Subject: Air-operated fixture for milling ring blanks

Hello,

We are a contract machining service and build and maintain our own workholding. We need a twin-cylinder pneumatic milling fixture for the first cut on a small aluminium laptop ring. We will make 60 a year, and the design should stay under €1,200 each, bought parts included, with no tooling charge.

It holds two blanks at once, each 24 x 36 x 2 mm and 4 g. The centre of the 8 x 11.5 mm opening (corners R1.5) is halfway along the length, 8 mm from one long edge. The outer 8 mm at the other edge is a carrier strip. Two locating holes, one round and one slotted, are 4.05 mm wide and 27 mm apart, 4.2 mm from the opening's centre, away from the strip. We take 0.2 mm off the opening's wall with a 3 mm cutter: 16 mm reach, then a 6 mm shank, 25 mm out of the collet. It runs 1 mm past the blank.

Each blank needs 270 N of clamping at 0.5 MPa, and nothing may break at 1.0 MPa. Reloaded blanks must repeat within 0.1 mm. Operators load by hand, so leave 15 mm free above the blank and whatever locates it. The fixture also works on an upright face, where blanks must stay put until clamped. Chips must not pile up under them.

It sits on a 16 H8 table slot, under our DIN 6314 size 14 strap clamps, 8 kN each, with T-bolts in that slot. Keep it within 180 mm across the slot, 150 mm along it and 160 mm high when open, and under 3 kg. Air ports are G1/8. The machine supplies the valve, throttles, check valve and door interlock.

Expect cutting emulsion, 5 to 60 °C and a 12,000 rpm spindle, two shifts a day. We must be able to replace worn parts ourselves and keep position.

Regards,
Workholding team

The designer's answer:

## What the cut and the table ask for

The cut is light. A tooth taking about 0.015 mm over the 2 mm thickness, at an assumed 1,000 N/mm², pushes with 30 N. Friction on both faces of a blank holds 311 × 0.15 × 2 = 93 N, and locating pins take any excess.

Three other cases size the structure:

- a regulator fault at 1.0 MPa, which doubles the clamp force
- one blank clamped alone, which tips whatever joins the two clamps
- 8 kN from each strap clamp, which should go straight into the table

The cutter limits the height. With 25 mm out of the collet, 2 mm of blank and 1 mm of run-out, 22 mm remains for everything above the blank.

## Where the cylinders go

| Choice | Option | Result |
|---|---|---|
| Cylinders | Above the blanks, pushing | A 45 mm square barrel, 53 mm long, blocks a cutter that sticks out 25 mm |
| | On the base, between the nests | Saves height, but stands in the chips, and a base flat on the table gives chips no way out |
| | **Below the base, pulling** | Leaves the top free and chips fall through; needs legs |
| Clamp | One plate per cylinder | Each rod pulls 27.9 mm inboard of its blank, so guides bear 311 × 27.9 = 8.7 N m every cycle |
| | **One shared plate** | The two moments balance inside the plate; a blank clamped alone tips it |
| Frame | One solid block | 160 x 130 x 85 mm of aluminium is 4.8 kg of stock for about 0.7 kg of frame |
| | **Plate and two legs** | Little waste, which the price needs; joints need dowels |

The cylinders hang 66 mm below the base, so 70 mm legs leave 4 mm to the table.

## Force from air to blank

A 32 mm bore with a 12 mm rod has 691 mm² on the pulling side. At 0.5 MPa, with 10% lost to seal friction, that is 311 N per blank. A 16 mm rod would give 271 N, and ten wipers drag by more than the 1 N to spare. A 25 mm bore, even with a 10 mm rod, gives 186 N. Pushing open, each cylinder gives 804 × 0.5 × 0.9 = 362 N, far more than the plate's weight.

The 20 mm stroke keeps 1.5 mm in reserve when clamped, so the blanks stop the plate before the pistons land. A 15 mm stroke would leave under 12 mm over the locating pins.

A draw bar screws into each M8 rod end. Its 10 mm neck passes an 11.5 mm hole in the clamp plate under a screwed cap, with 0.75 mm of float sideways and 0.3 mm endways. The rods therefore don't fight the guides. At 1.0 MPa the air adds 622 / 30 = 21 MPa in the bar's 6.2 mm thread relief to about 210 MPa from tightening to 10 N m.

The clamp plate is 12 mm thick, with a 6 mm pocket beneath. With both blanks loaded, bending between the rods gives about 16 MPa through the pocket, and twice that at 1.0 MPa.

## Guiding a plate that may carry one blank

Four 8 mm posts stand on 135.2 x 64 mm, outside the nests. They run in bushes that bear over 24 mm with a nominal 0.08 mm of play, so the plate can tilt up to 0.08 / 24 = 3.3 mrad to meet unequal blanks. The bush's bore is drawn only to a general ±0.1 mm, which could use up that play, so it needs a fit of its own after pressing.

With one blank alone, the jaw bears on its inner edge, 56.5 mm from the middle: 622 × 56.5 = 35 N m. Shared by four posts, that is 180 MPa in each. Hardened 420 steel yields above 1,000 MPa and stands it, but the blank is pressed unevenly.

The posts have no heads, as 3 mm heads would stop a cutter's holder wider than 33 mm. They are pressed in flush, and the clamp plate grips them through its whole thickness. At 60 °C the loosest press still grips with 30 MPa over 276 mm², which at 0.1 friction holds 830 N. A lone blank at 1.0 MPa drags each post with about 220 N. But the tilt also loads each hole's ends with 6 × 17,600 / (8 × 11²) = 109 MPa, more than the grip, so the press can gape. A tighter press or a retaining compound must be worked out before release, then tested.

The blanks lie 5.2 mm off the plate's centreline. A pin at one side of the centre stops a clamp plate that is refitted the wrong way round 5 mm before it closes.

## Holding the ring and clearing its chips

Each blank drops over two bullet-nosed 4 mm pins. A ball plunger in the fence presses it with about 5.5 N against the pins and nearly 2 N down, which holds 4 g on an upright face and takes up play to the same side. A notch in the nest lets a finger under the carrier strip.

The jaw's 14 x 22 mm nose surrounds a 10 x 13.5 mm mouth. Pressure reaches both its ends only if the pull stays within 5.3 mm of its middle, and the rods pull 5.2 mm off. The plate's bending and the blanks' tolerances still have to be worked in. The cutter runs out into a 9.5 mm well, and chips leave through a window in the nest and a 40 x 8 mm slot in the base.

Jaw and plate stand 19 mm over the blank, and nothing rises above the plate. The jaw is 11 mm high, so the 6 mm shank stays above its narrow mouth.

## Pieces made from stock

At 60 a year with no tooling charge, everything we make is cut from bar, plate or sheet. Base, legs and clamp plate hold about 380 cm³: 1.0 kg in aluminium, 3.0 kg in steel. Steel would use up the whole mass limit.

| Pieces | Material | Process | What it asks of the shape |
|---|---|---|---|
| Base plate, legs, clamp plate | 6061-T6 | Milled, anodised | Related bores from one side; corners with cutter radii |
| Spacers | 6061-T6 | Turned, anodised | Plain sleeves, faced to one length |
| Nests | 42CrMo4 | Milled, blackened | Window open at the side for an end mill |
| Jaws | 16MnCr5 | Milled, nose case-hardened, ground | Flat nose; threads stay soft |
| Guide posts | Stainless 420 | Turned, hardened, ground | No head; both diameters open to the wheel |
| Guide bushes | Phosphor bronze | Turned | Round throughout |
| Draw bars, caps | 42CrMo4 | Turned, blackened | The bars' flats milled afterwards |
| Table keys | C45 | Milled, hardened, plated, ground | Flanks and shank open to the wheel |
| Chip cover, wiper glands | 5052-H32 | Laser-cut, anodised | Flat; wiper seats bored |

Cylinders, wipers, dowels, locating pins, plungers and screws are bought. Buying cylinders avoids honed bores and seal grooves of our own.

## Coolant, air and the table slot

Wipers close both ends of every bush. A chip cover shields the cylinder screws, and a floating gland carries a wiper round each draw bar. Spacers leave 13 mm between base and cylinders for draining. The fixture ends at four G1/8 ports, with no cables or hoses of its own.

Each leg has a ledge right over its key for the strap clamp, so the 8 kN bypasses the base plate. The keys turn 3.8° either way, and the slot squares them.

## Assembly and service

1. Press wipers, pins and bushes into the base.
2. Fit the keyed legs, then the spacers and the cylinders with their draw bars.
3. Add cover, glands and nests.
4. Lower the clamp plate with its posts and jaws, then fit the draw caps.

All screws take thread lock. To change a cylinder, take off the clamp plate, nests, glands and cover. Dowels return the nests to position. Worn locating pins are driven out through their holes.

## Check against the brief

- **Two blanks, 0.2 mm cut:** met; nest and jaw clear the finished opening by 0.7 mm nominally, and the jaw's 0.15 mm of play in its pocket takes only part of that.
- **270 N each:** 691 × 0.5 × 0.9 = 311 N worked, which leaves 41 N for the five wipers on each cylinder's share, or 8 N apiece; their drag is to be tested. Missed until a bought cylinder with the 12 mm rod is found with this bolt pitch, M8 thread and scraper, as the legs leave only 4 mm for a longer barrel. That holds up the release.
- **1.0 MPa:** met with both blanks loaded: 32 MPa in the clamp plate against 240 MPa yield, about 230 MPa in the draw bars against 650 MPa for tempered 42CrMo4, and cylinders rated at 10 bar; a blank alone puts 360 MPa in the posts, to be tested.
- **Repeat within 0.1 mm:** about 0.06 mm of pin play; to be tested.
- **15 mm for loading:** met, 16.7 mm over the pins.
- **Cutter:** met, with 14 of 16 mm reach and 22 of 25 mm stick-out, which leaves 3 mm between the clamp plate and a holder of any width. The flush posts' hold under a lone blank's tilt stays open until their press is reworked and tested.
- **Upright loading, chip clearing:** to be tested.
- **Size:** met, 160 x 130 x 140 mm open against 180 x 150 x 160 mm, plus 5 mm of key in the slot.
- **Mass:** met on an estimate of 2.1 to 2.4 kg against 3 kg; weigh the first one.
- **Slot, straps, ports:** interfaces met by keys of 15.984 to 16 mm, 22 mm ledges and G1/8 threads; pressure under the strap's nose to be tested.
- **Emulsion, 5 to 60 °C, 12,000 rpm, two shifts:** to be tested.
- **Own maintenance:** cylinders, jaws and locating pins come out, and dowels keep the nests' position; pulling a pressed bush by its head is to be tested.
- **€1,200:** not costed, so not shown; it needs quotes for 60 a year before release. Bought cylinders, separate legs and stock-cut pieces serve it.

Weak spots: a single blank must be paired with a finished ring. Only air holds the clamp, so it relies on the machine's check valve. No sensor confirms clamping, and the closing plate relies on the machine's door for guarding. The model's notes therefore ask the machine for two interlocks: a pressure switch in the clamping line, which the brief doesn't list, keeps the spindle stopped below 0.5 MPa, and the door interlock keeps the valve from clamping while the door is open. The customer has yet to agree to the switch and to pairing single blanks.

design.py (build123d, millimetres) builds the pieces and their assembly, and ends with product, the parts list, where each made piece names the folder of its shop programs. Its other words: bodies: what moves as one, the first standing still; joins: how the copies of a body hold; joints: a tree, each at 0 in the pose drawn; after: joints that move first; holds_by: the pair that keeps a setting, or hand, or load; stops: copies that meet at the end of a range; loops: pins that close a linkage; cables: drawn only; order: each copy with the way it comes from, and how far; show: about six seconds of the product at work; stands: false if it is held, hung or bolted down; mounted: what a wall, door or bench holds; comes_out: pulls right out; prop: only held or worked on; part_of: the larger machine; yearly: how many are made in a year; spec: the ratings, loads, sizes and flows of such a product; drives: what moves each axis; tools: tool points with their payload; tolerances: datums, sizes and fits that matter, by piece. Part 1 of 2:

FILE: design.py
"""Twin-cylinder pneumatic milling fixture: two compact cylinders draw a guided plate down onto two ring blanks.

Sizes are in the fixture's own frame: X along the plates, Y toward the air ports, Z along the rods, from the feet of the legs.
"""
import math

from build123d import *


EDGE = 0.5  # chamfer on open edges and on the mouths of holes
LEAD = 0.3  # lead-in of small fits
ROOT = 0.5  # radius at loaded and hardened roots
DRILL_POINT = 140

# Screws and pins
PITCH = {4: 0.7, 5: 0.8, 6: 1, 8: 1.25}
TAP_DRILL = {4: 3.3, 5: 4.2, 6: 5, 8: 6.8}
CLEARANCE = {4: 4.5, 5: 5.5, 6: 6.6}
COUNTERBORE = {4: (8, 4.5), 5: (10, 5.5), 6: (11, 7)}  # across, deep
CAP_HEAD = {4: (7, 3), 5: (8.5, 4), 6: (10, 5)}  # ISO 4762: across, key
BUTTON_HEAD = (7.6, 2.2, 2.5)  # ISO 7380 M4: across, high, key
SUNK_HEAD = (13.44, 4)  # ISO 10642 M6: across, key
PRESS, HARD_PRESS = 0.02, 0.01  # a pressed pin's hole is so much under size, in aluminium and in steel
SLIP = 0.04  # and so much over size in the piece that comes off it
SLOT_SLIP, SLOT_BAND = 0.05, 0.015  # there the second hole of a pair is a milled slot, so much over size, each flank within the band
SLIDE = 1  # and so much longer toward the first, which takes up the error of pitch

# Both plates
PLATE_L, PLATE_W, PLATE_R = 160, 80, 5
POST_X, POST_Y = 67.6, 32
CYLINDER_X = 35.6

# Base plate
BASE_T = 15
CUT_CORNER = 5  # marks the way round
SLOT_X, SLOT_L, SLOT_W = 64.15, 40, 8
POST_OPENING = 8.8
END_X, END_Y, END_M = 74.6, 12, 5
ROD_OPENING = 28
FOUL_D, FOUL_L, FOUL_IN, FOUL_Y, FOUL_HOLE = 6, 45, 10, 14, 8  # a clamp plate that is turned round lands on this pin, 5 open

# Legs and their keys
LEG_W, LEG_Y = 40, 45
LEG_H = 70
LEDGE_W, LEDGE_H, LEDGE_R = 22, 16, 2  # takes a strap clamp, DIN 6314 size 14, on an M12 or M14 T-bolt, DIN 787, in the keys' slot
LEDGE_Y = LEG_W / 2 - LEDGE_W
STRAP_FORCE = 8000  # N at the clamp's nose: half the pull of an M12 bolt at 40 N m
LEG_M, LEG_SCREW_X, LEG_SCREW_L, LEG_THREAD = 6, 6.5, 20, 14
LEG_DOWEL_D, LEG_DOWEL_L, LEG_DOWEL_X, LEG_DOWEL_IN = 5, 16, 15.5, 7
LEG_SLOT_W = LEG_DOWEL_D + SLOT_SLIP
LEG_FIX_Y = (PLATE_W / 2 + LEG_Y - LEG_W / 2) / 2  # middle of the overlap with the base plate
KEY_Y, KEY_L = 53, 20
KEY_W = 16  # h6 as in DIN 6323, for the table's 16 H8 reference slot, DIN 650
KEY_BAND = 0.004  # each flank is ground within this of its place, plus or minus, and never over size
KEY_FLANK = KEY_W / 2 - KEY_BAND
KEY_HOLE = 5.1  # vents the key's seat and drains the ledge into the slot
DRAIN_D = 5.5  # its way on through the ledge
KEY_EDGE = 0.4
KEY_H, KEY_SHANK_D, KEY_SHANK_L, KEY_SEAT, KEY_PLAY = 5, 12, 10, 11, 0.02  # the key turns on its shank, so that the slot itself squares it
KEY_PIN_D, KEY_PIN_L, KEY_PIN_WALL, KEY_PIN_SLOT, KEY_PIN_TAPER = 4, 30, 0.8, 0.48, 0.75  # spring pin, ISO 8752
KEY_FLAT, KEY_PIN_Z, KEY_FREE = 4.5, 5, 0.25  # the pin lies in a notch of the shank, free all round: it only keeps the key in
KEY_NOTCH = KEY_PIN_D + 2 * KEY_FREE
KEY_PIN_Y = KEY_FLAT + KEY_FREE + KEY_PIN_D / 2
KEY_SWIVEL = round(math.degrees(math.acos(2 * KEY_FLAT / (KEY_SHANK_D - KEY_PLAY)) - math.acos(2 * (KEY_FLAT + KEY_FREE) / (KEY_SHANK_D - KEY_PLAY))), 1)  # 3.8 each way

# Compact cylinder 32 x 20, the coolant-proof type with a rod scraper, bought
BORE, ROD_D = 32, 12  # a rod of 16 would leave 1 N for the drag of the wipers
STROKE, RESERVE = 20, 1.5  # opens wide enough for a thumb; the reserve is left when the blanks are clamped
BARREL_W, BARREL_FLAT, BARREL_CORNER, LOBE_W = 45, 39, 2.7, 8.1
BARREL_L = 33 + STROKE
BOLT_PITCH, BOLT_M, BOLT_SEAT_D = 34, 6, 9
BOLT_SEAT_DEPTH, BOLT_THREAD, BOLT_L = 7, 12, 30
BOSS_W, BOSS_ROOT, BOSS_REACH = 14, 14.6, 27
RAIL_W, RAIL_SLOT, RAIL_MOUTH, RAIL_LIP = 8.2, 6, 4.5, 1
GROOVE_X, GROOVE_D, GROOVE_MOUTH = 10.3, 4, 3
COVER_D, REAR_BOSS_D = 34, 22
PORT_D, PORT_PITCH, PORT_DEPTH, THROAT_D = 9.73, 0.907, 7.5, 3  # G1/8, ISO 228
PORT_Z = (7.5, BARREL_L - 10.5)  # opens, clamps
REAR_RECESS, REAR_SEAT = 1.5, 6
FRONT_NOSE, FRONT_SEAT, FRONT_FACE = BARREL_L - 13, BARREL_L - 8.5, BARREL_L - 3.5
CIRCLIP_D, CIRCLIP_T, CIRCLIP_W, CIRCLIP_GAP = 35.7, 1.5, 3.3, 7  # DIN 472 34 x 1.5
CIRCLIP_EYE, CIRCLIP_LUG, CIRCLIP_HOLE = (5.5, -13.5), 4.5, 2
CORD, SQUEEZE, LIP = 1.5, 0.2, 0.45  # O-rings, their squeeze, and what the running seals give
BUMPER_D, BUMPER_BORE, BUMPER_T, BUMPER_IN = 27, 21, 1.5, 1  # proud of its cover, and sunk in it
ROD_BUSH_D, ROD_BUSH_L, ROD_SEAL_D, ROD_SEAL_L, ROD_SEAL_Z = 14, 5, 18, 2.8, BARREL_L - 7
SCRAPER_D, SCRAPER_BOSS_D = 18, 24  # a collar of the front cover carries the scraper out through the circlip
RUNNING = 0.04  # play of the rod in its bush
PISTON_D, PISTON_REAR_L, PISTON_L = 31.6, 6, 11
PISTON_SEAL_BORE, PISTON_SEAL_L = 26, 2.6
MAGNET_D, MAGNET_BORE, MAGNET_L = 29, 22, 3
NUT_AF, NUT_H, NUT_ROOM = 13, 4, 17
ROD_OUT, ROD_AF, ROD_M, ROD_THREAD = 7, 10, 8, 13
PRESSURE, MOST_PRESSURE = 0.5, 1  # MPa
EFFICIENCY, SPEED = 0.9, 80  # what seal friction leaves; mm/s, throttled

# Spacers between the cylinders and the base plate
SPACER_D = 12
SPACER_L, SPACER_IN, SPACER_PLAY = 15, 2, 0.2  # sunk in the base plate; chips and coolant drain between them

# Guides
POST_D = 8
POST_L = 68  # ends flush with the clamp plate's top, clear of the cutter's holder
POST_PRESS, POST_LEAD = 0.03, 0.5  # interference in the clamp plate, and the taper that leads it in
POST_PLAY = 0.08  # in the bush: takes up the positions of eight holes and the clamp plate's tilt onto unequal blanks
BUSH_D, BUSH_IN, BUSH_PRESS, BUSH_SEAT = 12, 9, 0.03, 12.3  # its shank, and the seat for that and the lower wiper
BUSH_L, BUSH_HEAD_D = 24, 15  # it bears over three diameters
GREASE_D, GREASE_L = 9, 4  # a chamber amid the bush, packed at assembly
WIPER_D, WIPER_H, WIPER_CASE, WIPER_LIP, WIPER_BITE = 12, 3, 0.7, 0.6, 0.2  # bought

# Chip cover
COVER_L = 122
COVER_W, COVER_T, COVER_R = 48, 2, 2
COVER_M, COVER_SCREW_Y, COVER_SCREW_L, COVER_THREAD = 4, 18, 12, 9.5

# Glands on the chip cover, each with a wiper on its draw bar
BAR_WIPER_D = 20
GLAND_W, GLAND_T, GLAND_R = 28, WIPER_H, 5
GLAND_HOLE = 5  # the gland centres itself on the bar before the cover screws are tightened

# Ring blank, the customer's part; a 3 mm cutter takes 0.2 off the wall of its opening, through the jaw
BLANK_OPENING_L, BLANK_OPENING_W, BLANK_OPENING_R = 11.5, 8, 1.5  # width and corners
BLANK_W, BLANK_L, BLANK_T, BLANK_R = 16, 36, 2, 2
BLANK_GRIP = 8  # a strip of its carrier, left on the outer side
BLANK_PLAY = 0.05  # on the locating pins
CUT_ROOM = 1  # nest and jaw stand back so far from the unfinished opening
MOUTH_W, MOUTH_L, MOUTH_R = BLANK_OPENING_W + 2 * CUT_ROOM, BLANK_OPENING_L + 2 * CUT_ROOM, 2.7

# Nests: X from the middle of the station
STATION_X, STATION_Y = 63.5, -5.2
WINDOW_L, WINDOW_OUT = 12, 2.5
RELIEF_L, RELIEF_EDGE = 16, 0.3
RELIEF_H, RELIEF_OUT, RELIEF_R = 3, 6.5, 2.2  # lets chips spread
NEST_OUT, NEST_L, NEST_H, NEST_R = 16, 48, 15, 2
FOOT_GAP, STEP_H = 0.3, 9  # the nest steps over the chip cover
FOOT_IN = COVER_L / 2 + FOOT_GAP - STATION_X
SEAT_OUT, FLANGE_H, NEST_SCREW_L = 7, 7, 16
WELL_DEPTH = 9.5  # the cutter runs out into this well, over the window
FINGER_W, FINGER_IN = 15, 7.5  # a notch for a finger under the blank's grip
FENCE_GAP, FENCE_T, FENCE_END, FENCE_BACK_L, FENCE_LEAD = 0.5, 9, 2, 22, 1  # the blank is pushed up to it, then down
FENCE_X = -BLANK_W / 2 - FENCE_GAP
FENCE_CLEAR = 2.2  # under the jaw's flange: more than the cylinders' reserve, so the fence never takes the clamp force
NEST_DOWEL_D, NEST_DOWEL_L, NEST_DOWEL_Y, NEST_DOWEL_IN = 4, 10, 20, 6
NEST_DOWEL_ROOM, VENT_D = 4.5, 3  # a step keeps the dowel in
NEST_SLOT_W = NEST_DOWEL_D + SLOT_SLIP

# Locating pins, bought
PIN_D, PIN_Y, PIN_H, PIN_TAPER, PIN_TIP_R = 4, 13.5, 3.5, 20, 1
PIN_LAND = 0.6  # its diagonal is less than the blank's hole, so a tilted blank can't lock
PIN_SHANK_D, PIN_SHANK_L, PIN_LEAD = 3, 5, 0.2
PIN_X = FOOT_IN - 2  # over the nest's step, where their holes go right through: a 2.5 drift drives a worn pin out

# Keepers: bought ball plungers that push each blank down and against its pins
KEEPER_M, KEEPER_L, KEEPER_BALL, KEEPER_STROKE = 4, 9, 2.5, 0.8
KEEPER_SLOT, KEEPER_SLOT_DEPTH = 0.6, 0.7
KEEPER_OVER = 0.4  # the ball's centre lies above the blank's upper edge
KEEPER_PASS = KEEPER_STROKE - FENCE_GAP  # how far the blank presses the ball in as it passes
KEEPER_PRESSED = KEEPER_PASS - KEEPER_BALL / 2 + math.sqrt((KEEPER_BALL / 2) ** 2 - KEEPER_OVER**2)  # and once seated: 5.5 N

# Jaws
JAW_W, JAW_L, JAW_T, JAW_R = 24, 40, 5, 4.5
JAW_M, JAW_SCREW_Y, JAW_SCREW_L = 4, 15.5, 8
NOSE_W, NOSE_L, NOSE_H, NOSE_R = 14, 22, 6, 2  # long enough to press all round, though the rods pull 5.2 off its middle
MOUTH_FLARE = 2

# Clamp plate
CLAMP_T = 12
JAW_POCKET, JAW_PLAY = 4, 0.15
ACCESS_W, ACCESS_L, ACCESS_R, ACCESS_FLARE = 14, 18, 4.5, 1.5
LIGHTEN_W, LIGHTEN_L, LIGHTEN_R, LIGHTEN_H = 40, 64, 8, 6
NECK_HOLE, CAP_ROOM, CAP_DEPTH = 11.5, 22, 5

# Draw bars
BAR_D, BAR_AF, BAR_FLAT_L = 14, 12, 10
STUD_L, STUD_LEAD, STUD_RELIEF_D, STUD_RELIEF_L = 12, 1, 6.2, 2.5
NECK_D, FLOAT = 10, 0.3
CAP_D, CAP_T, CAP_M, CAP_SCREW_L, CAP_THREAD = 20, 4.5, 6, 16, 13
BAR_OPENING = BAR_D + 2

# Heights, clamped
BASE_Z = LEG_H
BASE_TOP = BASE_Z + BASE_T
GLAND_Z = BASE_TOP + COVER_T
SPACER_Z = BASE_Z + SPACER_IN - SPACER_L
BARREL_Z = SPACER_Z - BARREL_L
PISTON_Z = BARREL_Z + REAR_SEAT + BUMPER_T + RESERVE
ROD_END = BARREL_Z + BARREL_L + ROD_OUT + RESERVE
SEAT_Z = BASE_TOP + NEST_H
JAW_Z = SEAT_Z + BLANK_T
FENCE_TOP = NEST_H + BLANK_T + NOSE_H - FENCE_CLEAR
KEEPER_Z = NEST_H + BLANK_T + KEEPER_OVER
CLAMP_Z = JAW_Z + NOSE_H + JAW_T - JAW_POCKET
CLAMP_TOP = CLAMP_Z + CLAMP_T
POST_FREE = POST_L - CLAMP_T
BUSH_Z = BASE_TOP - BUSH_IN
BAR_L = CLAMP_Z - FLOAT - ROD_END
NECK_L = CLAMP_T - CAP_DEPTH + FLOAT
ROD_L = ROD_END - PISTON_Z
REAR_RING_Z = (REAR_RECESS + REAR_SEAT) / 2
FRONT_RING_Z = (FRONT_SEAT + FRONT_FACE) / 2
PISTON_SEAL_Z = (PISTON_REAR_L - PISTON_SEAL_L) / 2

# Travel and force of each cylinder
OPENING = STROKE - RESERVE
PULL_AREA = math.pi / 4 * (BORE**2 - ROD_D**2)
PULL, MOST_PULL = (round(p * EFFICIENCY * PULL_AREA) for p in (PRESSURE, MOST_PRESSURE))  # 311 N and 622 N


def four(x, y):
    """The corners of a centred rectangle."""
    return [(sx * x, sy * y) for sx in (1, -1) for sy in (1, -1)]


# Hole patterns
SIDES = (1, -1)
CYLINDERS = [(side * CYLINDER_X, 0) for side in SIDES]
STATIONS = [(side * STATION_X, STATION_Y) for side in SIDES]
SLOTS = [(side * SLOT_X, 0) for side in SIDES]
POSTS = four(POST_X, POST_Y)
END_HOLES = four(END_X, END_Y)
NEST_DOWELS = four(END_X, NEST_DOWEL_Y)
LEG_SCREWS = four(LEG_SCREW_X, LEG_FIX_Y)
LEG_DOWELS = four(LEG_DOWEL_X, LEG_FIX_Y)
COVER_SCREWS = four(CYLINDER_X, COVER_SCREW_Y)
LOBES = four(BOLT_PITCH / 2, BOLT_PITCH / 2)
BOLTS = [(cx + x, y) for cx, _ in CYLINDERS for x, y in LOBES]
PINS = [(x, STATION_Y + y) for x, y in four(STATION_X + PIN_X, PIN_Y)]
JAW_SCREWS = [(x, y + side * JAW_SCREW_Y) for x, y in STATIONS for side in SIDES]
FOULING_PIN = (0, FOUL_Y)
LEG_KEY = (0, KEY_Y - LEG_Y)
LEG_TAPS = [(side * LEG_SCREW_X, LEG_FIX_Y - LEG_Y) for side in SIDES]
LEG_REAM, LEG_SLOT = [(side * LEG_DOWEL_X, LEG_FIX_Y - LEG_Y) for side in SIDES]
LEG_PIN = (LEG_KEY[1] + KEY_PIN_Y, KEY_PIN_Z)
GLAND_HOLES = [(0, side * COVER_SCREW_Y) for side in SIDES]
JAW_TAPS = [(0, side * JAW_SCREW_Y) for side in SIDES]
NEST_HOLES = [(END_X - STATION_X, side * END_Y) for side in SIDES]
NEST_SLOT, NEST_REAM = [(END_X - STATION_X, side * NEST_DOWEL_Y) for side in SIDES]
NEST_PINS = [(PIN_X, STATION_Y + side * PIN_Y) for side in SIDES]

UP = (Align.CENTER, Align.CENTER, Align.MIN)
DOWN = (Align.CENTER, Align.CENTER, Align.MAX)


def from_top(z, points):
    """Places for holes that go down from the face at z."""
    return Locations(*[(x, y, z) for x, y in points])


def from_below(z, points):
    """Places for holes that go up from the face at z."""
    return Locations(*[Location((x, y, z), (180, 0, 0)) for x, y in points])


def mouth(d, size=EDGE):
    """Chamfers the mouth of a hole."""
    Cone(d / 2, d / 2 + size, size, align=DOWN, mode=Mode.SUBTRACT)


def bore(d, depth, lead=0):
    """A through or flat-bottomed hole."""
    Cylinder(d / 2, depth, align=DOWN, mode=Mode.SUBTRACT)
    if lead:
        mouth(d, lead)


def point_height(d):
    return d / 2 / math.tan(math.radians(DRILL_POINT / 2))


def blind(d, depth):
    """A drilled hole that ends in the drill's point."""
    bore(d, depth)
    with Locations((0, 0, -depth)):
        Cone(0, d / 2, point_height(d), align=DOWN, mode=Mode.SUBTRACT)


def core_depth(m, depth):
    return depth + 3 * PITCH[m]


def tapped(m, depth):
    bore(m, depth, LEAD)
    blind(TAP_DRILL[m], core_depth(m, depth))


def pilot(d):
    """The drill that goes before a reamer."""
    return round(d - 0.2, 1)


def reamed(d, depth, lead=LEAD):
    bore(d, depth, lead)
    blind(pilot(d), depth + 1)


def counterbored(m, through):
    bore(CLEARANCE[m], through)
    bore(*COUNTERBORE[m])


def ring(d, hole, length, mode=Mode.ADD):
    """A sleeve that stands on the current place."""
    with BuildSketch(mode=Mode.PRIVATE) as face:
        Circle(d / 2)
        Circle(hole / 2, mode=Mode.SUBTRACT)
    add(extrude(face.sketch, amount=length, mode=Mode.PRIVATE), mode=mode)


def end_face(builder, which):
    """The lowest (0) or highest (-1) face of what is being built."""
    return builder.faces().filter_by(Plane.XY).sort_by(Axis.Z)[which]


def base_outline():
    with BuildSketch() as outline:
        Rectangle(PLATE_L, PLATE_W)
        chamfer(outline.vertices().group_by(Axis.X)[-1].sort_by(Axis.Y)[0], CUT_CORNER)
        fillet(outline.vertices(), PLATE_R)
    return outline.sketch


def make_base_plate():
    with BuildPart() as plate:
        extrude(base_outline(), amount=BASE_T)
        with BuildSketch():
            with Locations(*SLOTS):
                SlotOverall(SLOT_L, SLOT_W, rotation=90)
        extrude(amount=BASE_T, mode=Mode.SUBTRACT)
        chamfer(end_face(plate, 0).edges() + end_face(plate, -1).edges(), EDGE)
        with from_top(BASE_T, POSTS):
            bore(POST_OPENING, BASE_T)
            bore(BUSH_D, BUSH_SEAT, EDGE)  # H7
        with from_below(0, POSTS):
            mouth(POST_OPENING)
        with from_below(0, END_HOLES):
            counterbored(END_M, BASE_T)
            mouth(COUNTERBORE[END_M][0])
        with from_top(BASE_T, CYLINDERS):
            bore(ROD_OPENING, BASE_T, EDGE)
        with from_top(BASE_T, BOLTS + LEG_SCREWS):
            counterbored(BOLT_M, BASE_T)
        with from_below(0, BOLTS):
            bore(SPACER_D + SPACER_PLAY, SPACER_IN)
        with from_below(0, LEG_DOWELS):
            reamed(LEG_DOWEL_D - PRESS, LEG_DOWEL_L - LEG_DOWEL_IN)
        with from_top(BASE_T, NEST_DOWELS):
            reamed(NEST_DOWEL_D - PRESS, NEST_DOWEL_IN)
        with from_top(BASE_T, [FOULING_PIN]):
            reamed(FOUL_D - PRESS, FOUL_IN)
        with from_top(BASE_T, COVER_SCREWS):
            tapped(COVER_M, COVER_THREAD)
    return plate.part


def leg_outline():
    with BuildSketch() as outline:
        Rectangle(LEG_W, LEG_W)
        chamfer(outline.vertices(), EDGE)
    return outline.sketch


def make_leg():
    with BuildPart() as leg:
        extrude(leg_outline(), amount=LEG_H)
        with BuildSketch(Plane.YZ):  # the ledge for the table's clamp, right over the key
            with Locations((LEDGE_Y, LEDGE_H)):
                RectangleRounded(LEG_W, LEG_H, LEDGE_R, align=(Align.MIN, Align.MIN))
        extrude(amount=LEG_W, both=True, mode=Mode.SUBTRACT)
        chamfer(end_face(leg, 0).edges() + end_face(leg, -1).edges(), EDGE)
        with from_below(0, [LEG_KEY]):
            bore(DRAIN_D, LEDGE_H)
            bore(KEY_SHANK_D, KEY_SEAT, EDGE)  # H7
        with Locations(Location((LEG_W / 2, *LEG_PIN), (0, 90, 0))):
            bore(KEY_PIN_D, LEG_W, LEAD)
        with BuildSketch(Plane.XY.offset(LEG_H)):
            with Locations(LEG_SLOT):
                SlotCenterToCenter(SLIDE, LEG_SLOT_W)
        extrude(amount=-LEG_DOWEL_IN - 1, mode=Mode.SUBTRACT)
        chamfer(end_face(leg, -1).inner_wires()[0].edges(), LEAD)
        with from_top(LEG_H, [LEG_REAM]):
            reamed(LEG_DOWEL_D + SLIP, LEG_DOWEL_IN + 1)
        with from_top(LEG_H, LEG_TAPS):
            tapped(LEG_M, LEG_THREAD)
    return leg.part


def key_outline():
    with BuildSketch() as outline:
        Rectangle(2 * KEY_FLANK, KEY_L)
        chamfer(outline.vertices(), KEY_EDGE)
    return outline.sketch


def make_table_key():
    with BuildPart() as key:
        extrude(key_outline(), amount=-KEY_H)
        chamfer(end_face(key, 0).edges(), KEY_EDGE)
        Cylinder((KEY_SHANK_D - KEY_PLAY) / 2, KEY_SHANK_L, align=UP)
        chamfer(end_face(key, -1).edges(), EDGE)
        with Locations((0, KEY_FLAT, KEY_PIN_Z)):  # notch for the pin
            Box(KEY_W, KEY_L, KEY_NOTCH, align=(Align.CENTER, Align.MIN, Align.CENTER), mode=Mode.SUBTRACT)
        Hole(KEY_HOLE / 2)
    return key.part


def make_spacer():
    with BuildPart() as spacer:
        Cylinder(SPACER_D / 2, SPACER_L, align=UP)
        chamfer(spacer.edges().filter_by(GeomType.CIRCLE), EDGE)
        Hole(CLEARANCE[BOLT_M] / 2)
    return spacer.part


def make_chip_cover():
    """Keeps swarf off the cylinder screws and, with its two wipers, off the rods."""
    with BuildPart() as cover:
        with BuildSketch():
            RectangleRounded(COVER_L, COVER_W, COVER_R)
            with Locations(*CYLINDERS):
                Circle(BAR_OPENING / 2, mode=Mode.SUBTRACT)
            with Locations(FOULING_PIN):
                Circle(FOUL_HOLE / 2, mode=Mode.SUBTRACT)
            with Locations(*COVER_SCREWS):
                Circle(CLEARANCE[COVER_M] / 2, mode=Mode.SUBTRACT)
        extrude(amount=COVER_T)
    return cover.part


def make_wiper_gland():
    """Its wiper is pressed in flush, and stands on the chip cover."""
    waist = [(side * (GLAND_W / 2 - GLAND_R), 0) for side in SIDES]
    with BuildPart() as gland:
        with BuildSketch():
            Polygon(waist[0], GLAND_HOLES[0], waist[1], GLAND_HOLES[1], align=None)
            offset(amount=GLAND_R)
        extrude(amount=GLAND_T)
        with from_top(GLAND_T, [(0, 0)]):
            bore(BAR_WIPER_D, GLAND_T, LEAD)  # H8
        with from_top(GLAND_T, GLAND_HOLES):
            bore(GLAND_HOLE, GLAND_T)
    return gland.part


def nest_outline():
    half = [(NEST_OUT, NEST_L / 2), (FENCE_X - FENCE_END, NEST_L / 2), (FENCE_X - FENCE_T, FENCE_BACK_L / 2)]
    with BuildSketch() as outline:
        Polygon(*half, *[(x, -y) for x, y in reversed(half)], align=None)
        fillet(outline.vertices(), NEST_R)
    return outline.sketch


def make_nest_left():
    outer, inner = (Align.MIN, Align.CENTER, Align.MIN), (Align.MAX, Align.CENTER, Align.MIN)
    with BuildPart() as nest:
        extrude(nest_outline(), amount=FENCE_TOP)
        with Locations((FENCE_X, 0, NEST_H), (SEAT_OUT, 0, FLANGE_H)):  # seat and flange
            Box(NEST_L, NEST_L, FENCE_TOP, align=outer, mode=Mode.SUBTRACT)
        chamfer(end_face(nest, -1).edges().sort_by(Axis.X)[-1], FENCE_LEAD)
        with Locations((FOOT_IN, 0, 0)):
            Box(NEST_L, NEST_L, STEP_H, align=inner, mode=Mode.SUBTRACT)
        with BuildSketch():
            with Locations((RELIEF_OUT, STATION_Y)):
                RectangleRounded(NEST_L, RELIEF_L, RELIEF_R, align=(Align.MAX, Align.CENTER))
        extrude(amount=RELIEF_H, mode=Mode.SUBTRACT)
        rim = end_face(nest, 0).edges().filter_by_position(Axis.X, FOOT_IN + EDGE, RELIEF_OUT + EDGE)
        chamfer(rim.filter_by_position(Axis.Y, STATION_Y - RELIEF_L / 2 - EDGE, STATION_Y + RELIEF_L / 2 + EDGE), RELIEF_EDGE)
        with Locations((WINDOW_OUT, STATION_Y, 0)):  # open to the inner side, so that an end mill leaves its corners square
            Box(NEST_L, WINDOW_L, NEST_H - WELL_DEPTH, align=inner, mode=Mode.SUBTRACT)
        with BuildSketch(Plane.XY.offset(NEST_H)):
            with Locations((0, STATION_Y)):
                RectangleRounded(MOUTH_W, MOUTH_L, MOUTH_R)
        extrude(amount=-WELL_DEPTH, mode=Mode.SUBTRACT)
        with BuildSketch():
            with Locations((FINGER_IN + FINGER_W, 0)):
                SlotOverall(2 * FINGER_W, FINGER_W)
        extrude(amount=FLANGE_H, mode=Mode.SUBTRACT)
        with BuildSketch():
            with Locations(NEST_SLOT):
                SlotCenterToCenter(SLIDE, NEST_SLOT_W, rotation=90)
        extrude(amount=NEST_DOWEL_ROOM, mode=Mode.SUBTRACT)
        chamfer(nest.edges(Select.LAST).group_by(Axis.Z)[0], LEAD)
        with from_below(0, [NEST_REAM]):
            reamed(NEST_DOWEL_D + SLIP, NEST_DOWEL_ROOM)
        with from_below(0, [NEST_REAM, NEST_SLOT]):
            bore(VENT_D, FLANGE_H)
        with from_below(0, NEST_HOLES):
            bore(END_M, FLANGE_H, LEAD)
        with from_top(NEST_H, NEST_PINS):
            bore(PIN_SHANK_D - HARD_PRESS, NEST_H - STEP_H, PIN_LEAD)
        with Locations(Location((FENCE_X - FENCE_T, STATION_Y, KEEPER_Z), (0, -90, 0))):
            bore(KEEPER_M, FENCE_T, LEAD)
    return nest.part


def make_nest_right():
    with BuildPart() as nest:
        add(mirror(make_nest_left(), about=Plane.YZ, mode=Mode.PRIVATE))
    return nest.part


def make_clamp_plate():
    with BuildPart() as plate:
        with BuildSketch():
            RectangleRounded(PLATE_L, PLATE_W, PLATE_R)
            with Locations(*STATIONS):  # the cutter's way in
                RectangleRounded(ACCESS_W, ACCESS_L, ACCESS_R, mode=Mode.SUBTRACT)
        extrude(amount=CLAMP_T)
        chamfer([edge for wire in end_face(plate, -1).inner_wires() for edge in wire.edges()], ACCESS_FLARE)
        chamfer(end_face(plate, -1).outer_wire().edges(), EDGE)
        with BuildSketch():
            with Locations(*STATIONS):
                RectangleRounded(JAW_W + 2 * JAW_PLAY, JAW_L + 2 * JAW_PLAY, JAW_R)
        extrude(amount=JAW_POCKET, mode=Mode.SUBTRACT)
        with BuildSketch():
            RectangleRounded(LIGHTEN_W, LIGHTEN_L, LIGHTEN_R)
        extrude(amount=LIGHTEN_H, mode=Mode.SUBTRACT)
        with from_top(CLAMP_T, POSTS):  # H7
            bore(POST_D, CLAMP_T, LEAD)
        with from_top(CLAMP_T, [FOULING_PIN]):
            bore(FOUL_HOLE, CLAMP_T, EDGE)
        with from_top(CLAMP_T, CYLINDERS):
            bore(NECK_HOLE, CLAMP_T)
            bore(CAP_ROOM, CAP_DEPTH, EDGE)
        with from_top(CLAMP_T, JAW_SCREWS):
            counterbored(JAW_M, CLAMP_T)
    return plate.part


def make_guide_post():
    """Pressed flush into the clamp plate, and running in its bush from there on."""
    running, pressed = (POST_D - POST_PLAY) / 2, (POST_D + POST_PRESS) / 2
    with BuildPart() as post:
        Cylinder(running, POST_FREE, align=UP)
        with Locations((0, 0, POST_FREE)):
            Cone(running, pressed, POST_LEAD, align=UP)
        with Locations((0, 0, POST_FREE + POST_LEAD)):
            Cylinder(pressed, CLAMP_T - POST_LEAD, align=UP)
        chamfer(end_face(post, 0).edges(), LEAD)
        chamfer(end_face(post, -1).edges(), EDGE)
    return post.part


def make_guide_bush():
    """Pressed into the base plate up to its head; a wiper at each end keeps the grease in and the chips out."""
    with BuildPart() as bush:
        Cylinder((BUSH_D + BUSH_PRESS) / 2, BUSH_IN, align=UP)
        with Locations((0, 0, BUSH_IN)):
            Cylinder(BUSH_HEAD_D / 2, BUSH_L + WIPER_H - BUSH_IN, align=UP)
        chamfer(end_face(bush, 0).edges(), EDGE)
        chamfer(end_face(bush, -1).edges(), LEAD)
        with from_below(0, [(0, 0)]):
            bore(POST_D, BUSH_L, LEAD)
        with from_top(BUSH_L + WIPER_H, [(0, 0)]):
            bore(WIPER_D, WIPER_H, LEAD)
        with from_top(BUSH_L, [(0, 0)]):
            mouth(POST_D, LEAD)
        with Locations((0, 0, BUSH_L / 2)):
            Cylinder(GREASE_D / 2, GREASE_L, mode=Mode.SUBTRACT)
    return bush.part


def make_jaw():
    with BuildPart() as jaw:
        with BuildSketch():
            RectangleRounded(NOSE_W, NOSE_L, NOSE_R)
        extrude(amount=NOSE_H)
        with BuildSketch(Plane.XY.offset(NOSE_H)):
            RectangleRounded(JAW_W, JAW_L, JAW_R)
        extrude(amount=JAW_T)
        fillet(jaw.faces().filter_by(Plane.XY).sort_by(Axis.Z)[1].inner_wires()[0].edges(), ROOT)
        with BuildSketch():
            RectangleRounded(MOUTH_W, MOUTH_L, MOUTH_R)
        extrude(amount=NOSE_H + JAW_T, mode=Mode.SUBTRACT)
        chamfer(end_face(jaw, -1).inner_wires()[0].edges(), MOUTH_FLARE)
        chamfer(end_face(jaw, -1).outer_wire().edges(), EDGE)
        with from_top(NOSE_H + JAW_T, JAW_TAPS):
            bore(JAW_M, JAW_T, LEAD)
    return jaw.part


def make_draw_bar():
    with BuildPart() as bar:
        Cylinder(BAR_D / 2, BAR_L, align=UP)
        chamfer(bar.edges().filter_by(GeomType.CIRCLE), LEAD)
        Cylinder(STUD_RELIEF_D / 2, STUD_RELIEF_L, align=DOWN)
        with Locations((0, 0, -STUD_RELIEF_L)):
            Cylinder(ROD_M / 2, STUD_L - STUD_RELIEF_L, align=DOWN)
        chamfer(end_face(bar, 0).edges(), STUD_LEAD)
        with Locations((0, 0, BAR_L)):
            Cylinder(NECK_D / 2, NECK_L, align=UP)
        chamfer(end_face(bar, -1).edges(), LEAD)
        with from_top(BAR_L + NECK_L, [(0, 0)]):
            tapped(CAP_M, CAP_THREAD)
        with Locations((0, 0, BAR_L - BAR_FLAT_L)):
            with PolarLocations(BAR_AF / 2, 2):  # spanner flats
                Box(BAR_D, BAR_D, BAR_FLAT_L, align=(Align.MIN, Align.CENTER, Align.MIN), mode=Mode.SUBTRACT)
    return bar.part


def make_draw_cap():
    with BuildPart() as cap:
        Cylinder(CAP_D / 2, CAP_T, align=UP)
        chamfer(end_face(cap, -1).edges(), EDGE)
        with Locations((0, 0, CAP_T)):
            CounterSinkHole(CLEARANCE[CAP_M] / 2, SUNK_HEAD[0] / 2, counter_sink_angle=90)
    return cap.part


# Bought: the compact cylinder, with Z from its rear face


def make_cylinder_barrel():
    half, flat, lobe = BARREL_W / 2, BARREL_FLAT / 2, BARREL_W / 2 - LOBE_W
    root, corner = lobe - (half - flat), half - BARREL_CORNER
    with BuildPart() as barrel:
        with BuildSketch():
            Rectangle(BARREL_FLAT, BARREL_FLAT)
            with PolarLocations(0, 4):
                Polygon((flat, root), (half, lobe), (half, corner), (corner, half), (lobe, half), (root, flat), align=None)
            Rectangle(2 * corner, half, align=(Align.CENTER, Align.MIN))
            Polygon((BOSS_ROOT / 2, half), (BOSS_W / 2, BOSS_REACH), (-BOSS_W / 2, BOSS_REACH), (-BOSS_ROOT / 2, half), align=None)
            with Locations(*[(side * GROOVE_X, flat) for side in SIDES]):  # round sensor grooves
                Circle(GROOVE_D / 2, mode=Mode.SUBTRACT)
                Rectangle(GROOVE_MOUTH, half - flat, align=(Align.CENTER, Align.MIN), mode=Mode.SUBTRACT)
            with PolarLocations(flat, 3, start_angle=180, angular_range=270):  # sensor rails
                Rectangle(half - flat, RAIL_W, align=(Align.MIN, Align.CENTER))
                Rectangle(half - flat - RAIL_LIP, RAIL_SLOT, align=(Align.MIN, Align.CENTER), mode=Mode.SUBTRACT)
                Rectangle(half - flat, RAIL_MOUTH, align=(Align.MIN, Align.CENTER), mode=Mode.SUBTRACT)
            Circle(BORE / 2, mode=Mode.SUBTRACT)
        extrude(amount=BARREL_L)
        with from_below(0, [(0, 0)]):
            bore(COVER_D, REAR_SEAT, EDGE)
        with from_top(BARREL_L, [(0, 0)]):
            bore(COVER_D, BARREL_L - FRONT_SEAT, EDGE)
        with Locations((0, 0, FRONT_FACE)):
            Cylinder(CIRCLIP_D / 2, CIRCLIP_T, align=UP, mode=Mode.SUBTRACT)
        with from_below(0, LOBES):
            bore(BOLT_SEAT_D, BOLT_SEAT_DEPTH, LEAD)
        with from_below(BOLT_SEAT_DEPTH, LOBES):
            bore(TAP_DRILL[BOLT_M], BARREL_L, EDGE)
        with from_top(BARREL_L, LOBES):
            bore(BOLT_M, BOLT_THREAD)
        with Locations(*[Location((0, BOSS_REACH, z), (-90, 0, 0)) for z in PORT_Z]):
            bore(PORT_D, PORT_DEPTH, LEAD)
            bore(THROAT_D, BOSS_REACH)
    return barrel.part


def o_ring_groove(z):
    with Locations((0, 0, z - 2 * CORD / 3)):
        ring(COVER_D, COVER_D - 2 * CORD * (1 - SQUEEZE), 4 * CORD / 3, Mode.SUBTRACT)


def make_cylinder_rear_cover():
    with BuildPart() as cover:
        Cylinder(REAR_BOSS_D / 2, REAR_RECESS, align=UP)
        chamfer(end_face(cover, 0).edges(), EDGE)
        with Locations((0, 0, REAR_RECESS)):
            Cylinder(COVER_D / 2, REAR_SEAT - REAR_RECESS, align=UP)
        o_ring_groove(REAR_RING_Z)
        with Locations((0, 0, REAR_SEAT - BUMPER_IN)):
            ring(BUMPER_D, BUMPER_BORE, BUMPER_IN, Mode.SUBTRACT)
    return cover.part


def make_cylinder_front_cover():
    with BuildPart() as cover:
        with Locations((0, 0, FRONT_NOSE)):  # air passes round the nose
            Cylinder(BORE / 2 - 1, FRONT_SEAT - FRONT_NOSE, align=UP)
            ring(BUMPER_D, BUMPER_BORE, BUMPER_IN, Mode.SUBTRACT)
        with Locations((0, 0, FRONT_SEAT)):
            Cylinder(COVER_D / 2, FRONT_FACE - FRONT_SEAT, align=UP)
        with Locations((0, 0, FRONT_FACE)):
            Cylinder(SCRAPER_BOSS_D / 2, BARREL_L - FRONT_FACE, align=UP)
        o_ring_groove(FRONT_RING_Z)
        with from_top(BARREL_L, [(0, 0)]):
            bore(ROD_D + 2 * EDGE, BARREL_L - FRONT_NOSE)
            bore(SCRAPER_D, WIPER_H)
        with from_below(FRONT_NOSE, [(0, 0)]):
            bore(ROD_BUSH_D, ROD_BUSH_L)
        with from_below(ROD_SEAL_Z, [(0, 0)]):
            bore(ROD_SEAL_D, ROD_SEAL_L)
    return cover.part


def make_cylinder_circlip():
    with BuildPart() as clip:
        with BuildSketch():
            Circle(CIRCLIP_D / 2)
            Circle(CIRCLIP_D / 2 - CIRCLIP_W, mode=Mode.SUBTRACT)
            with Locations(*[(side * CIRCLIP_EYE[0], CIRCLIP_EYE[1]) for side in SIDES]):
                Circle(CIRCLIP_LUG / 2)
                Circle(CIRCLIP_HOLE / 2, mode=Mode.SUBTRACT)
            Rectangle(CIRCLIP_GAP, CIRCLIP_D, align=(Align.CENTER, Align.MAX), mode=Mode.SUBTRACT)
        extrude(amount=CIRCLIP_T)
    return clip.part


def make_cylinder_rod():
    with BuildPart() as rod:
        Cylinder(ROD_M / 2, PISTON_L, align=UP)
        with Locations((0, 0, PISTON_L)):
            Cylinder(ROD_D / 2, ROD_L - PISTON_L, align=UP)
        chamfer(end_face(rod, -1).edges(), EDGE)
        with Locations((0, 0, ROD_L)):
            bore(ROD_M, ROD_THREAD)
            with PolarLocations(ROD_AF / 2, 2):  # spanner flats
                Box(ROD_D, ROD_D, ROD_OUT - 1, align=(Align.MIN, Align.CENTER, Align.MAX), mode=Mode.SUBTRACT)
    return rod.part


def make_piston_rear_half():
    with BuildPart() as half:
        ring(PISTON_D, ROD_M, PISTON_REAR_L)
        with Locations((0, 0, PISTON_SEAL_Z)):
            ring(PISTON_D, PISTON_SEAL_BORE, PISTON_SEAL_L, Mode.SUBTRACT)
        with from_below(0, [(0, 0)]):
            bore(NUT_ROOM, NUT_H)
    return half.part


def make_piston_front_half():
    with BuildPart() as half:
        ring(PISTON_D, ROD_M, PISTON_L - PISTON_REAR_L)
        ring(PISTON_D, MAGNET_BORE, MAGNET_L, Mode.SUBTRACT)
        with from_below(0, [(0, 0)]):  # O-ring on the rod
            bore(ROD_M + 2 * CORD * (1 - SQUEEZE), 4 * CORD / 3)
    return half.part


def make_piston_nut():
    with BuildPart() as nut:
        with BuildSketch():
            RegularPolygon(NUT_AF / 2, 6, major_radius=False)
            Circle(ROD_M / 2, mode=Mode.SUBTRACT)
        extrude(amount=NUT_H)
    return nut.part


def make_ring(d, hole, length, edge=0):
    with BuildPart() as sleeve:
        ring(d, hole, length)
        if edge:
            chamfer(sleeve.edges().filter_by(GeomType.CIRCLE), edge)
    return sleeve.part


def make_o_ring(hole):
    with BuildPart() as seal:
        Torus((hole + CORD) / 2, CORD / 2)
    return seal.part


# Bought: fasteners, wipers, locators and the work


def screw_shank(screw, m, length):
    Cylinder(m / 2, length, align=DOWN)
    chamfer(end_face(screw, 0).edges(), min(0.12 * m, 0.6))


def hex_socket(z, key, depth):
    with BuildSketch(Plane.XY.offset(z), mode=Mode.PRIVATE) as socket:
        RegularPolygon(key / 2, 6, major_radius=False)
    extrude(socket.sketch, amount=-depth, mode=Mode.SUBTRACT)


def make_cap_screw(m, length):
    head, key = CAP_HEAD[m]
    with BuildPart() as screw:
        screw_shank(screw, m, length)
        Cylinder(head / 2, m, align=UP)
        chamfer(end_face(screw, -1).edges(), 0.08 * m)
        hex_socket(m, key, 0.55 * m)
    return screw.part


def make_button_screw(m, length):
    head, high, key = BUTTON_HEAD
    with BuildPart() as screw:
        screw_shank(screw, m, length)
        Cylinder(head / 2, high, align=UP)
        fillet(end_face(screw, -1).edges(), 0.85 * high)
        hex_socket(high, key, 0.6 * high)
    return screw.part


def make_sunk_screw(m, length):
    head, key = SUNK_HEAD
    with BuildPart() as screw:
        screw_shank(screw, m, length)
        Cone(m / 2, head / 2, (head - m) / 2, align=DOWN)
        hex_socket(0, key, 0.44 * m)
    return screw.part


def make_spring_pin():
    """One end lies on Z = 0, and its slot faces -Y."""
    with BuildPart() as pin:
        with Locations((0, 0, -KEY_PIN_L / 2)):
            Cylinder(KEY_PIN_D / 2, KEY_PIN_L)
            chamfer(pin.edges().filter_by(GeomType.CIRCLE), KEY_PIN_TAPER, 0.5 * KEY_PIN_WALL)
            Cylinder(KEY_PIN_D / 2 - KEY_PIN_WALL, KEY_PIN_L, mode=Mode.SUBTRACT)
        with Locations((0, -KEY_PIN_D / 2, -KEY_PIN_L / 2)):
            Box(KEY_PIN_SLOT, KEY_PIN_D, KEY_PIN_L, mode=Mode.SUBTRACT)
    return pin.part


def make_wiper(rod, d):
    """Stands on its heel, with the lip toward +Z."""
    rim, case, lip = d / 2, d / 2 - WIPER_CASE, rod / 2 - WIPER_BITE
    with BuildPart() as wiper:
        with BuildSketch(Plane.XZ):
            Polygon((lip + WIPER_LIP, 0), (rim, 0), (rim, WIPER_H), (case, WIPER_H), (case, WIPER_H / 2),
                    (lip + WIPER_LIP, WIPER_H), (lip, WIPER_H), (lip + WIPER_LIP, WIPER_H / 2), align=None)
        revolve(axis=Axis.Z)
    return wiper.part


def make_locating_pin():
    """Its shoulder lies on Z = 0."""
    nose = PIN_H - PIN_LAND
    with BuildPart() as pin:
        Cylinder(PIN_SHANK_D / 2, PIN_SHANK_L, align=DOWN)
        chamfer(end_face(pin, 0).edges(), LEAD)
        Cylinder(PIN_D / 2, PIN_LAND, align=UP)
        with Locations((0, 0, PIN_LAND)):
            Cone(PIN_D / 2, PIN_D / 2 - nose * math.tan(math.radians(PIN_TAPER)), nose, align=UP)
        fillet(end_face(pin, -1).edges(), PIN_TIP_R)
    return pin.part


def make_keeper_body():
    """Its nose lies on Z = 0."""
    r = KEEPER_BALL / 2
    lip = 0.12 * r
    with BuildPart() as body:
        Cylinder(KEEPER_M / 2, KEEPER_L, align=DOWN)
        chamfer(body.edges().filter_by(GeomType.CIRCLE), 0.08 * KEEPER_M)
        bore(2 * math.sqrt(r**2 - (r - KEEPER_STROKE - lip) ** 2) + 0.04, lip)  # rolled in, keeps the ball
        with Locations((0, 0, -lip)):  # room for the spring
            bore(KEEPER_BALL + 0.1, 0.6 * KEEPER_L)
        with Locations((0, 0, -KEEPER_L)):
            Box(2 * KEEPER_M, KEEPER_SLOT, KEEPER_SLOT_DEPTH, align=UP, mode=Mode.SUBTRACT)
    return body.part


def make_keeper_ball():
    with BuildPart() as ball:
        with Locations((0, 0, KEEPER_STROKE - KEEPER_BALL / 2)):
            Sphere(KEEPER_BALL / 2)
    return ball.part


def make_dowel(d, length):
    with BuildPart() as pin:
        Cylinder(d / 2, length, align=UP)
        chamfer(pin.edges().filter_by(GeomType.CIRCLE), 0.1 * d)
    return pin.part


def make_ring_blank():
    with BuildPart() as blank:
        with BuildSketch():
            with Locations((BLANK_GRIP / 2, 0)):
                RectangleRounded(BLANK_W + BLANK_GRIP, BLANK_L, BLANK_R)
            RectangleRounded(BLANK_OPENING_W, BLANK_OPENING_L, BLANK_OPENING_R, mode=Mode.SUBTRACT)
            with Locations((PIN_X, PIN_Y)):  # a round hole and a slot locate it
                Circle((PIN_D + BLANK_PLAY) / 2, mode=Mode.SUBTRACT)
            with Locations((PIN_X, -PIN_Y)):
                SlotCenterToCenter(EDGE, PIN_D + BLANK_PLAY, rotation=90, mode=Mode.SUBTRACT)
        extrude(amount=BLANK_T)
    return blank.part


# Feet toward -y and air ports up, as on the upright face of a tombstone
FIXTURE = Plane(origin=(0, 0, LEG_Y + LEG_W / 2), x_dir=(-1, 0, 0), z_dir=(0, 1, 0))
OUT, IN = list(FIXTURE.z_dir), list(-FIXTURE.z_dir)
ALONG = [list(side * FIXTURE.x_dir) for side in SIDES]


def at(x, y, z, turn=0):
    return FIXTURE.location * Location((x, y, z), (0, 0, turn))


def point(x, y, z):
    return list(FIXTURE.from_local_coords((x, y, z)))


def placed(piece, points, z):
    return [at(x, y, z) * piece for x, y in points]


def both_sides(piece, y, z):
    """One copy at +Y, and one turned half round."""
    return [at(0, y, z) * piece, at(0, -y, z, 180) * piece]


def both_stations(piece, x, z):
    """A copy at each station, x outward from its middle, the second turned half round."""
    return [at(STATION_X + x, STATION_Y, z) * piece, at(-STATION_X - x, STATION_Y, z, 180) * piece]

if __name__ == "__main__":
    key_pin = Pos(KEY_PIN_L / 2, 0, 0) * Rot(0, 90, 0) * Rot(0, 0, 180) * make_spring_pin()  # amid the foot, its slot away from the key
    end_screw = Rot(180, 0, 0) * make_cap_screw(END_M, NEST_SCREW_L)  # heads in the counterbores, tips in the nests
    wiper = make_wiper(POST_D, WIPER_D)
    cover_ring = make_o_ring(COVER_D - 2 * CORD)
    bumper = make_ring(BUMPER_D, BUMPER_BORE, BUMPER_T + BUMPER_IN)
    assembly = Compound(children=[
        at(0, 0, BASE_Z) * make_base_plate(),  # Base plate-1
        *both_sides(make_leg(), LEG_Y, 0),  # Leg
        *both_sides(make_table_key(), KEY_Y, 0),  # Table key
        *both_sides(key_pin, KEY_Y + KEY_PIN_Y, KEY_PIN_Z),  # Key pin
        *placed(make_dowel(LEG_DOWEL_D, LEG_DOWEL_L), LEG_DOWELS, BASE_Z - LEG_DOWEL_IN),  # Leg dowel
        *placed(make_cap_screw(LEG_M, LEG_SCREW_L), LEG_SCREWS, BASE_TOP - COUNTERBORE[LEG_M][1]),  # Leg screw
        *placed(make_guide_bush(), POSTS, BUSH_Z),  # Guide bush
        *placed(Rot(180, 0, 0) * wiper, POSTS, BASE_TOP - BUSH_SEAT + WIPER_H),  # Wiper
        *placed(wiper, POSTS, BUSH_Z + BUSH_L),  # Wiper
        at(*FOULING_PIN, BASE_TOP - FOUL_IN) * make_dowel(FOUL_D, FOUL_L),  # Fouling pin-1
        *placed(make_spacer(), BOLTS, SPACER_Z),  # Spacer
        *placed(make_cap_screw(BOLT_M, BOLT_L), BOLTS, BASE_TOP - COUNTERBORE[BOLT_M][1]),  # Cylinder screw
        *placed(make_cylinder_barrel(), CYLINDERS, BARREL_Z),  # Cylinder barrel
        *placed(make_cylinder_rear_cover(), CYLINDERS, BARREL_Z),  # Cylinder rear cover
        *placed(make_cylinder_front_cover(), CYLINDERS, BARREL_Z),  # Cylinder front cover
        *placed(cover_ring, CYLINDERS, BARREL_Z + REAR_RING_Z),  # Cover O-ring
        *placed(cover_ring, CYLINDERS, BARREL_Z + FRONT_RING_Z),  # Cover O-ring
        *placed(bumper, CYLINDERS, BARREL_Z + REAR_SEAT - BUMPER_IN),  # Bumper
        *placed(bumper, CYLINDERS, BARREL_Z + FRONT_NOSE - BUMPER_T),  # Bumper
        *placed(make_cylinder_circlip(), CYLINDERS, BARREL_Z + FRONT_FACE),  # Cylinder circlip
        *placed(make_ring(ROD_BUSH_D, ROD_D + RUNNING, ROD_BUSH_L), CYLINDERS, BARREL_Z + FRONT_NOSE),  # Rod bush
        *placed(make_ring(ROD_SEAL_D, ROD_D - 2 * LIP, ROD_SEAL_L, 2 * EDGE), CYLINDERS, BARREL_Z + ROD_SEAL_Z),  # Rod seal
        *placed(make_wiper(ROD_D, SCRAPER_D), CYLINDERS, BARREL_Z + BARREL_L - WIPER_H),  # Rod scraper
        *placed(make_cylinder_rod(), CYLINDERS, PISTON_Z),  # Piston rod
        *placed(make_piston_rear_half(), CYLINDERS, PISTON_Z),  # Piston rear half
        *placed(make_piston_front_half(), CYLINDERS, PISTON_Z + PISTON_REAR_L),  # Piston front half
        *placed(make_piston_nut(), CYLINDERS, PISTON_Z),  # Piston nut
        *placed(make_ring(BORE + 2 * LIP, PISTON_SEAL_BORE, PISTON_SEAL_L, 2 * EDGE), CYLINDERS, PISTON_Z + PISTON_SEAL_Z),  # Piston seal
        *placed(make_o_ring(ROD_M), CYLINDERS, PISTON_Z + PISTON_REAR_L + 2 * CORD / 3),  # Piston O-ring
        *placed(make_ring(MAGNET_D, MAGNET_BORE, MAGNET_L), CYLINDERS, PISTON_Z + PISTON_REAR_L),  # Piston magnet
        *placed(make_ring(BORE - 2 * RUNNING, MAGNET_D, MAGNET_L), CYLINDERS, PISTON_Z + PISTON_REAR_L),  # Wear band
        *placed(make_draw_bar(), CYLINDERS, ROD_END),  # Draw bar
        *placed(make_draw_cap(), CYLINDERS, CLAMP_TOP - CAP_DEPTH),  # Draw cap
        *placed(make_sunk_screw(CAP_M, CAP_SCREW_L), CYLINDERS, CLAMP_TOP - CAP_DEPTH + CAP_T),  # Cap screw
        at(0, 0, BASE_TOP) * make_chip_cover(),  # Chip cover-1
        *placed(make_wiper_gland(), CYLINDERS, GLAND_Z),  # Wiper gland
        *placed(make_wiper(BAR_D, BAR_WIPER_D), CYLINDERS, GLAND_Z),  # Bar wiper
        *placed(make_button_screw(COVER_M, COVER_SCREW_L), COVER_SCREWS, GLAND_Z + GLAND_T),  # Cover screw
        at(STATION_X, 0, BASE_TOP) * make_nest_left(),  # Nest left-1
        at(-STATION_X, 0, BASE_TOP) * make_nest_right(),  # Nest right-1
        *placed(make_dowel(NEST_DOWEL_D, NEST_DOWEL_L), NEST_DOWELS, BASE_TOP - NEST_DOWEL_IN),  # Nest dowel
        *placed(end_screw, END_HOLES, BASE_Z + COUNTERBORE[END_M][1]),  # End screw
        *placed(make_locating_pin(), PINS, SEAT_Z),  # Locating pin
        *both_stations(Rot(0, 90, 0) * make_keeper_body(), FENCE_X, BASE_TOP + KEEPER_Z),  # Keeper body
        *both_stations(Rot(0, 90, 0) * make_keeper_ball(), FENCE_X - KEEPER_PRESSED, BASE_TOP + KEEPER_Z),  # Keeper ball
        *both_stations(make_ring_blank(), 0, SEAT_Z),  # Ring blank
        at(0, 0, CLAMP_Z) * make_clamp_plate(),  # Clamp plate-1
        *placed(make_guide_post(), POSTS, CLAMP_Z - POST_FREE),  # Guide post
        *placed(make_jaw(), STATIONS, JAW_Z),  # Jaw
        *placed(make_cap_screw(JAW_M, JAW_SCREW_L), JAW_SCREWS, CLAMP_TOP - COUNTERBORE[JAW_M][1]),  # Jaw screw
    ])


def copies(name, count):
    return [f"{name}-{n}" for n in range(1, count + 1)]


def thread(m, start, end, male=False, pitch=None):
    return {"male": male, "d": m, "pitch": pitch or PITCH[m], "from": list(start), "to": list(end)}


def cylinder_part(material, finish, grams, **more):
    name = f"compact air cylinder {BORE} x {STROKE}, {ROD_D} mm rod, double-acting, coolant-proof with rod scraper, 10 bar, G1/8 ports, inside thread M{ROD_M}"
    return {"bought": name, "material": material, "finish": finish, "grams": grams, **more}


def dowel_pin(d, length, grams):
    return {"bought": f"hardened dowel pin {d} m6 x {length}, steel, ISO 8734", "material": "hardened steel, 60 HRC", "finish": "ground steel", "grams": grams}


def wiper_ring(rod, d, grams):
    return {"bought": f"wiper ring {rod} x {d} x {WIPER_H}, nitrile lip on a steel case", "material": "rubber NBR", "finish": "black rubber", "grams": grams}


def keeper_part(material, finish, grams, **more):
    return {"bought": f"ball plunger M{KEEPER_M} x {KEEPER_L}, slot, steel, 4 to 9 N, with thread lock patch", "material": material, "finish": finish, "grams": grams, **more}


def cylinder_fixed(n):
    once = ("Cylinder barrel", "Cylinder rear cover", "Cylinder front cover", "Cylinder circlip", "Rod bush", "Rod seal", "Rod scraper")
    return [f"{name}-{n}" for name in once] + [f"{name}-{k}" for name in ("Cover O-ring", "Bumper") for k in (n, n + 2)]


def cylinder_moving(n):
    return [f"{name}-{n}" for name in ("Piston rod", "Piston rear half", "Piston front half", "Piston nut", "Piston seal", "Piston O-ring", "Piston magnet", "Wear band")]


def holes(points, z, position, **more):
    return [{"at": [x, y, z], "position": position, **more} for x, y in points]


def leg_tolerances():
    (x, y), z = LEG_SLOT, LEG_H - LEG_DOWEL_IN / 2
    flanks = [[x, y + side * LEG_SLOT_W / 2, z] for side in SIDES]
    return {"general": "ISO 2768-mK", "datums": [[0, 0, 0], [*LEG_REAM, z], flanks[0]], "features": [
        {"at": [0, LEDGE_Y - 2, LEG_H], "place": 0.02},
        *holes([LEG_REAM], z, 0.03, size="H7"), *[{"at": on, "place": SLOT_BAND} for on in flanks],
        *holes(LEG_TAPS, LEG_H - LEG_THREAD / 2, 0.15), *holes([LEG_KEY], KEY_SEAT - 2, 0.05, size="H7", d=KEY_SHANK_D),
        {"at": [LEG_W / 3, *LEG_PIN], "size": "H12", "position": 0.15}]}


def nest_tolerances(hand):
    (ream, slot), screws, pins = ([(hand * x, y) for x, y in points] for points in ((NEST_REAM, NEST_SLOT), NEST_HOLES, NEST_PINS))
    (x, y), z = slot, NEST_DOWEL_ROOM / 2
    flanks = [[x + side * hand * NEST_SLOT_W / 2, y, z] for side in SIDES]
    return {"general": "ISO 2768-fH", "datums": [[0, END_Y, 0], [*ream, z], flanks[0]], "features": [
        {"at": [0, END_Y, NEST_H], "place": 0.02},
        *holes([ream], z, 0.03, size="H7"), *[{"at": on, "place": SLOT_BAND} for on in flanks],
        *holes(screws, FLANGE_H / 2, 0.15), *holes(pins, NEST_H - PIN_SHANK_L / 2, 0.05, size="H6")]}


WHITE, YELLOW, CYAN = "#f6f6f4 anodised aluminium", "#ffe111 plated steel", "#12e1ff anodised aluminium"
PAIR = (1, 2)
OPEN, SHUT = {f"cylinder {n}": OPENING for n in PAIR}, {f"cylinder {n}": 0 for n in PAIR}
NESTS = ("Nest left-1", "Nest right-1")
KEEPER_IN = KEEPER_PRESSED - KEEPER_PASS
BLANK_LIFT = PIN_H + BLANK_T  # clear of the locating pins

product = {
    "name": "Twin-cylinder pneumatic milling fixture",
    "yearly": 60,
    "pieces": {
        "Base plate": {"folder": "base_plate", "material": "aluminium 6061-T6", "finish": WHITE},
        "Leg": {"folder": "leg", "material": "aluminium 6061-T6", "finish": WHITE},
        "Table key": {"folder": "table_key", "material": "steel C45", "finish": YELLOW},
        "Spacer": {"folder": "spacer", "material": "aluminium 6061-T6", "finish": "#ffe4c4 anodised aluminium"},
        "Chip cover": {"folder": "chip_cover", "material": "aluminium 5052-H32", "finish": "#ffe4d0 anodised aluminium"},
        "Wiper gland": {"folder": "wiper_gland", "material": "aluminium 5052-H32", "finish": "#ffe4d0 anodised aluminium"},
        "Nest left": {"folder": "nest_left", "material": "alloy steel 42CrMo4", "finish": "#008ce9 blued steel"},
        "Nest right": {"folder": "nest_right", "material": "alloy steel 42CrMo4", "finish": "#0087c9 blued steel"},
        "Clamp plate": {"folder": "clamp_plate", "material": "aluminium 6061-T6", "finish": CYAN},
        "Guide post": {"folder": "guide_post", "material": "stainless steel 420", "finish": "#ffe111 stainless steel"},
        "Guide bush": {"folder": "guide_bush", "material": "phosphor bronze", "finish": "bronze"},
        "Jaw": {"folder": "jaw", "material": "case-hardening steel 16MnCr5", "finish": "blackened steel"},
        "Draw bar": {"folder": "draw_bar", "material": "alloy steel 42CrMo4", "finish": "blackened steel", "threads": [
            thread(ROD_M, (0, 0, -STUD_RELIEF_L), (0, 0, -STUD_L), male=True), thread(CAP_M, (0, 0, BAR_L + NECK_L), (0, 0, BAR_L + NECK_L - CAP_THREAD))]},
        "Draw cap": {"folder": "draw_cap", "material": "alloy steel 42CrMo4", "finish": "blackened steel"},
        "Cylinder barrel": cylinder_part("aluminium", WHITE, 108, threads=[
            *[thread(BOLT_M, (x, y, BARREL_L), (x, y, BARREL_L - BOLT_THREAD)) for x, y in LOBES],
            *[thread(PORT_D, (0, BOSS_REACH, z), (0, BOSS_REACH - PORT_DEPTH, z), pitch=PORT_PITCH) for z in PORT_Z]]),
        "Cylinder rear cover": cylinder_part("aluminium", WHITE, 12),
        "Cylinder front cover": cylinder_part("aluminium", "aluminium", 17),
        "Cover O-ring": cylinder_part("rubber NBR", "black rubber", 0.2),
        "Bumper": cylinder_part("TPU", "#d9a441 plastic", 0.4),
        "Cylinder circlip": cylinder_part("spring steel", "blackened steel", 3.5),
        "Rod bush": cylinder_part("bronze", "bronze", 1.7),
        "Rod seal": cylinder_part("rubber NBR", "#1f8a4c rubber", 0.5),
        "Rod scraper": cylinder_part("rubber NBR", "black rubber", 1.2),
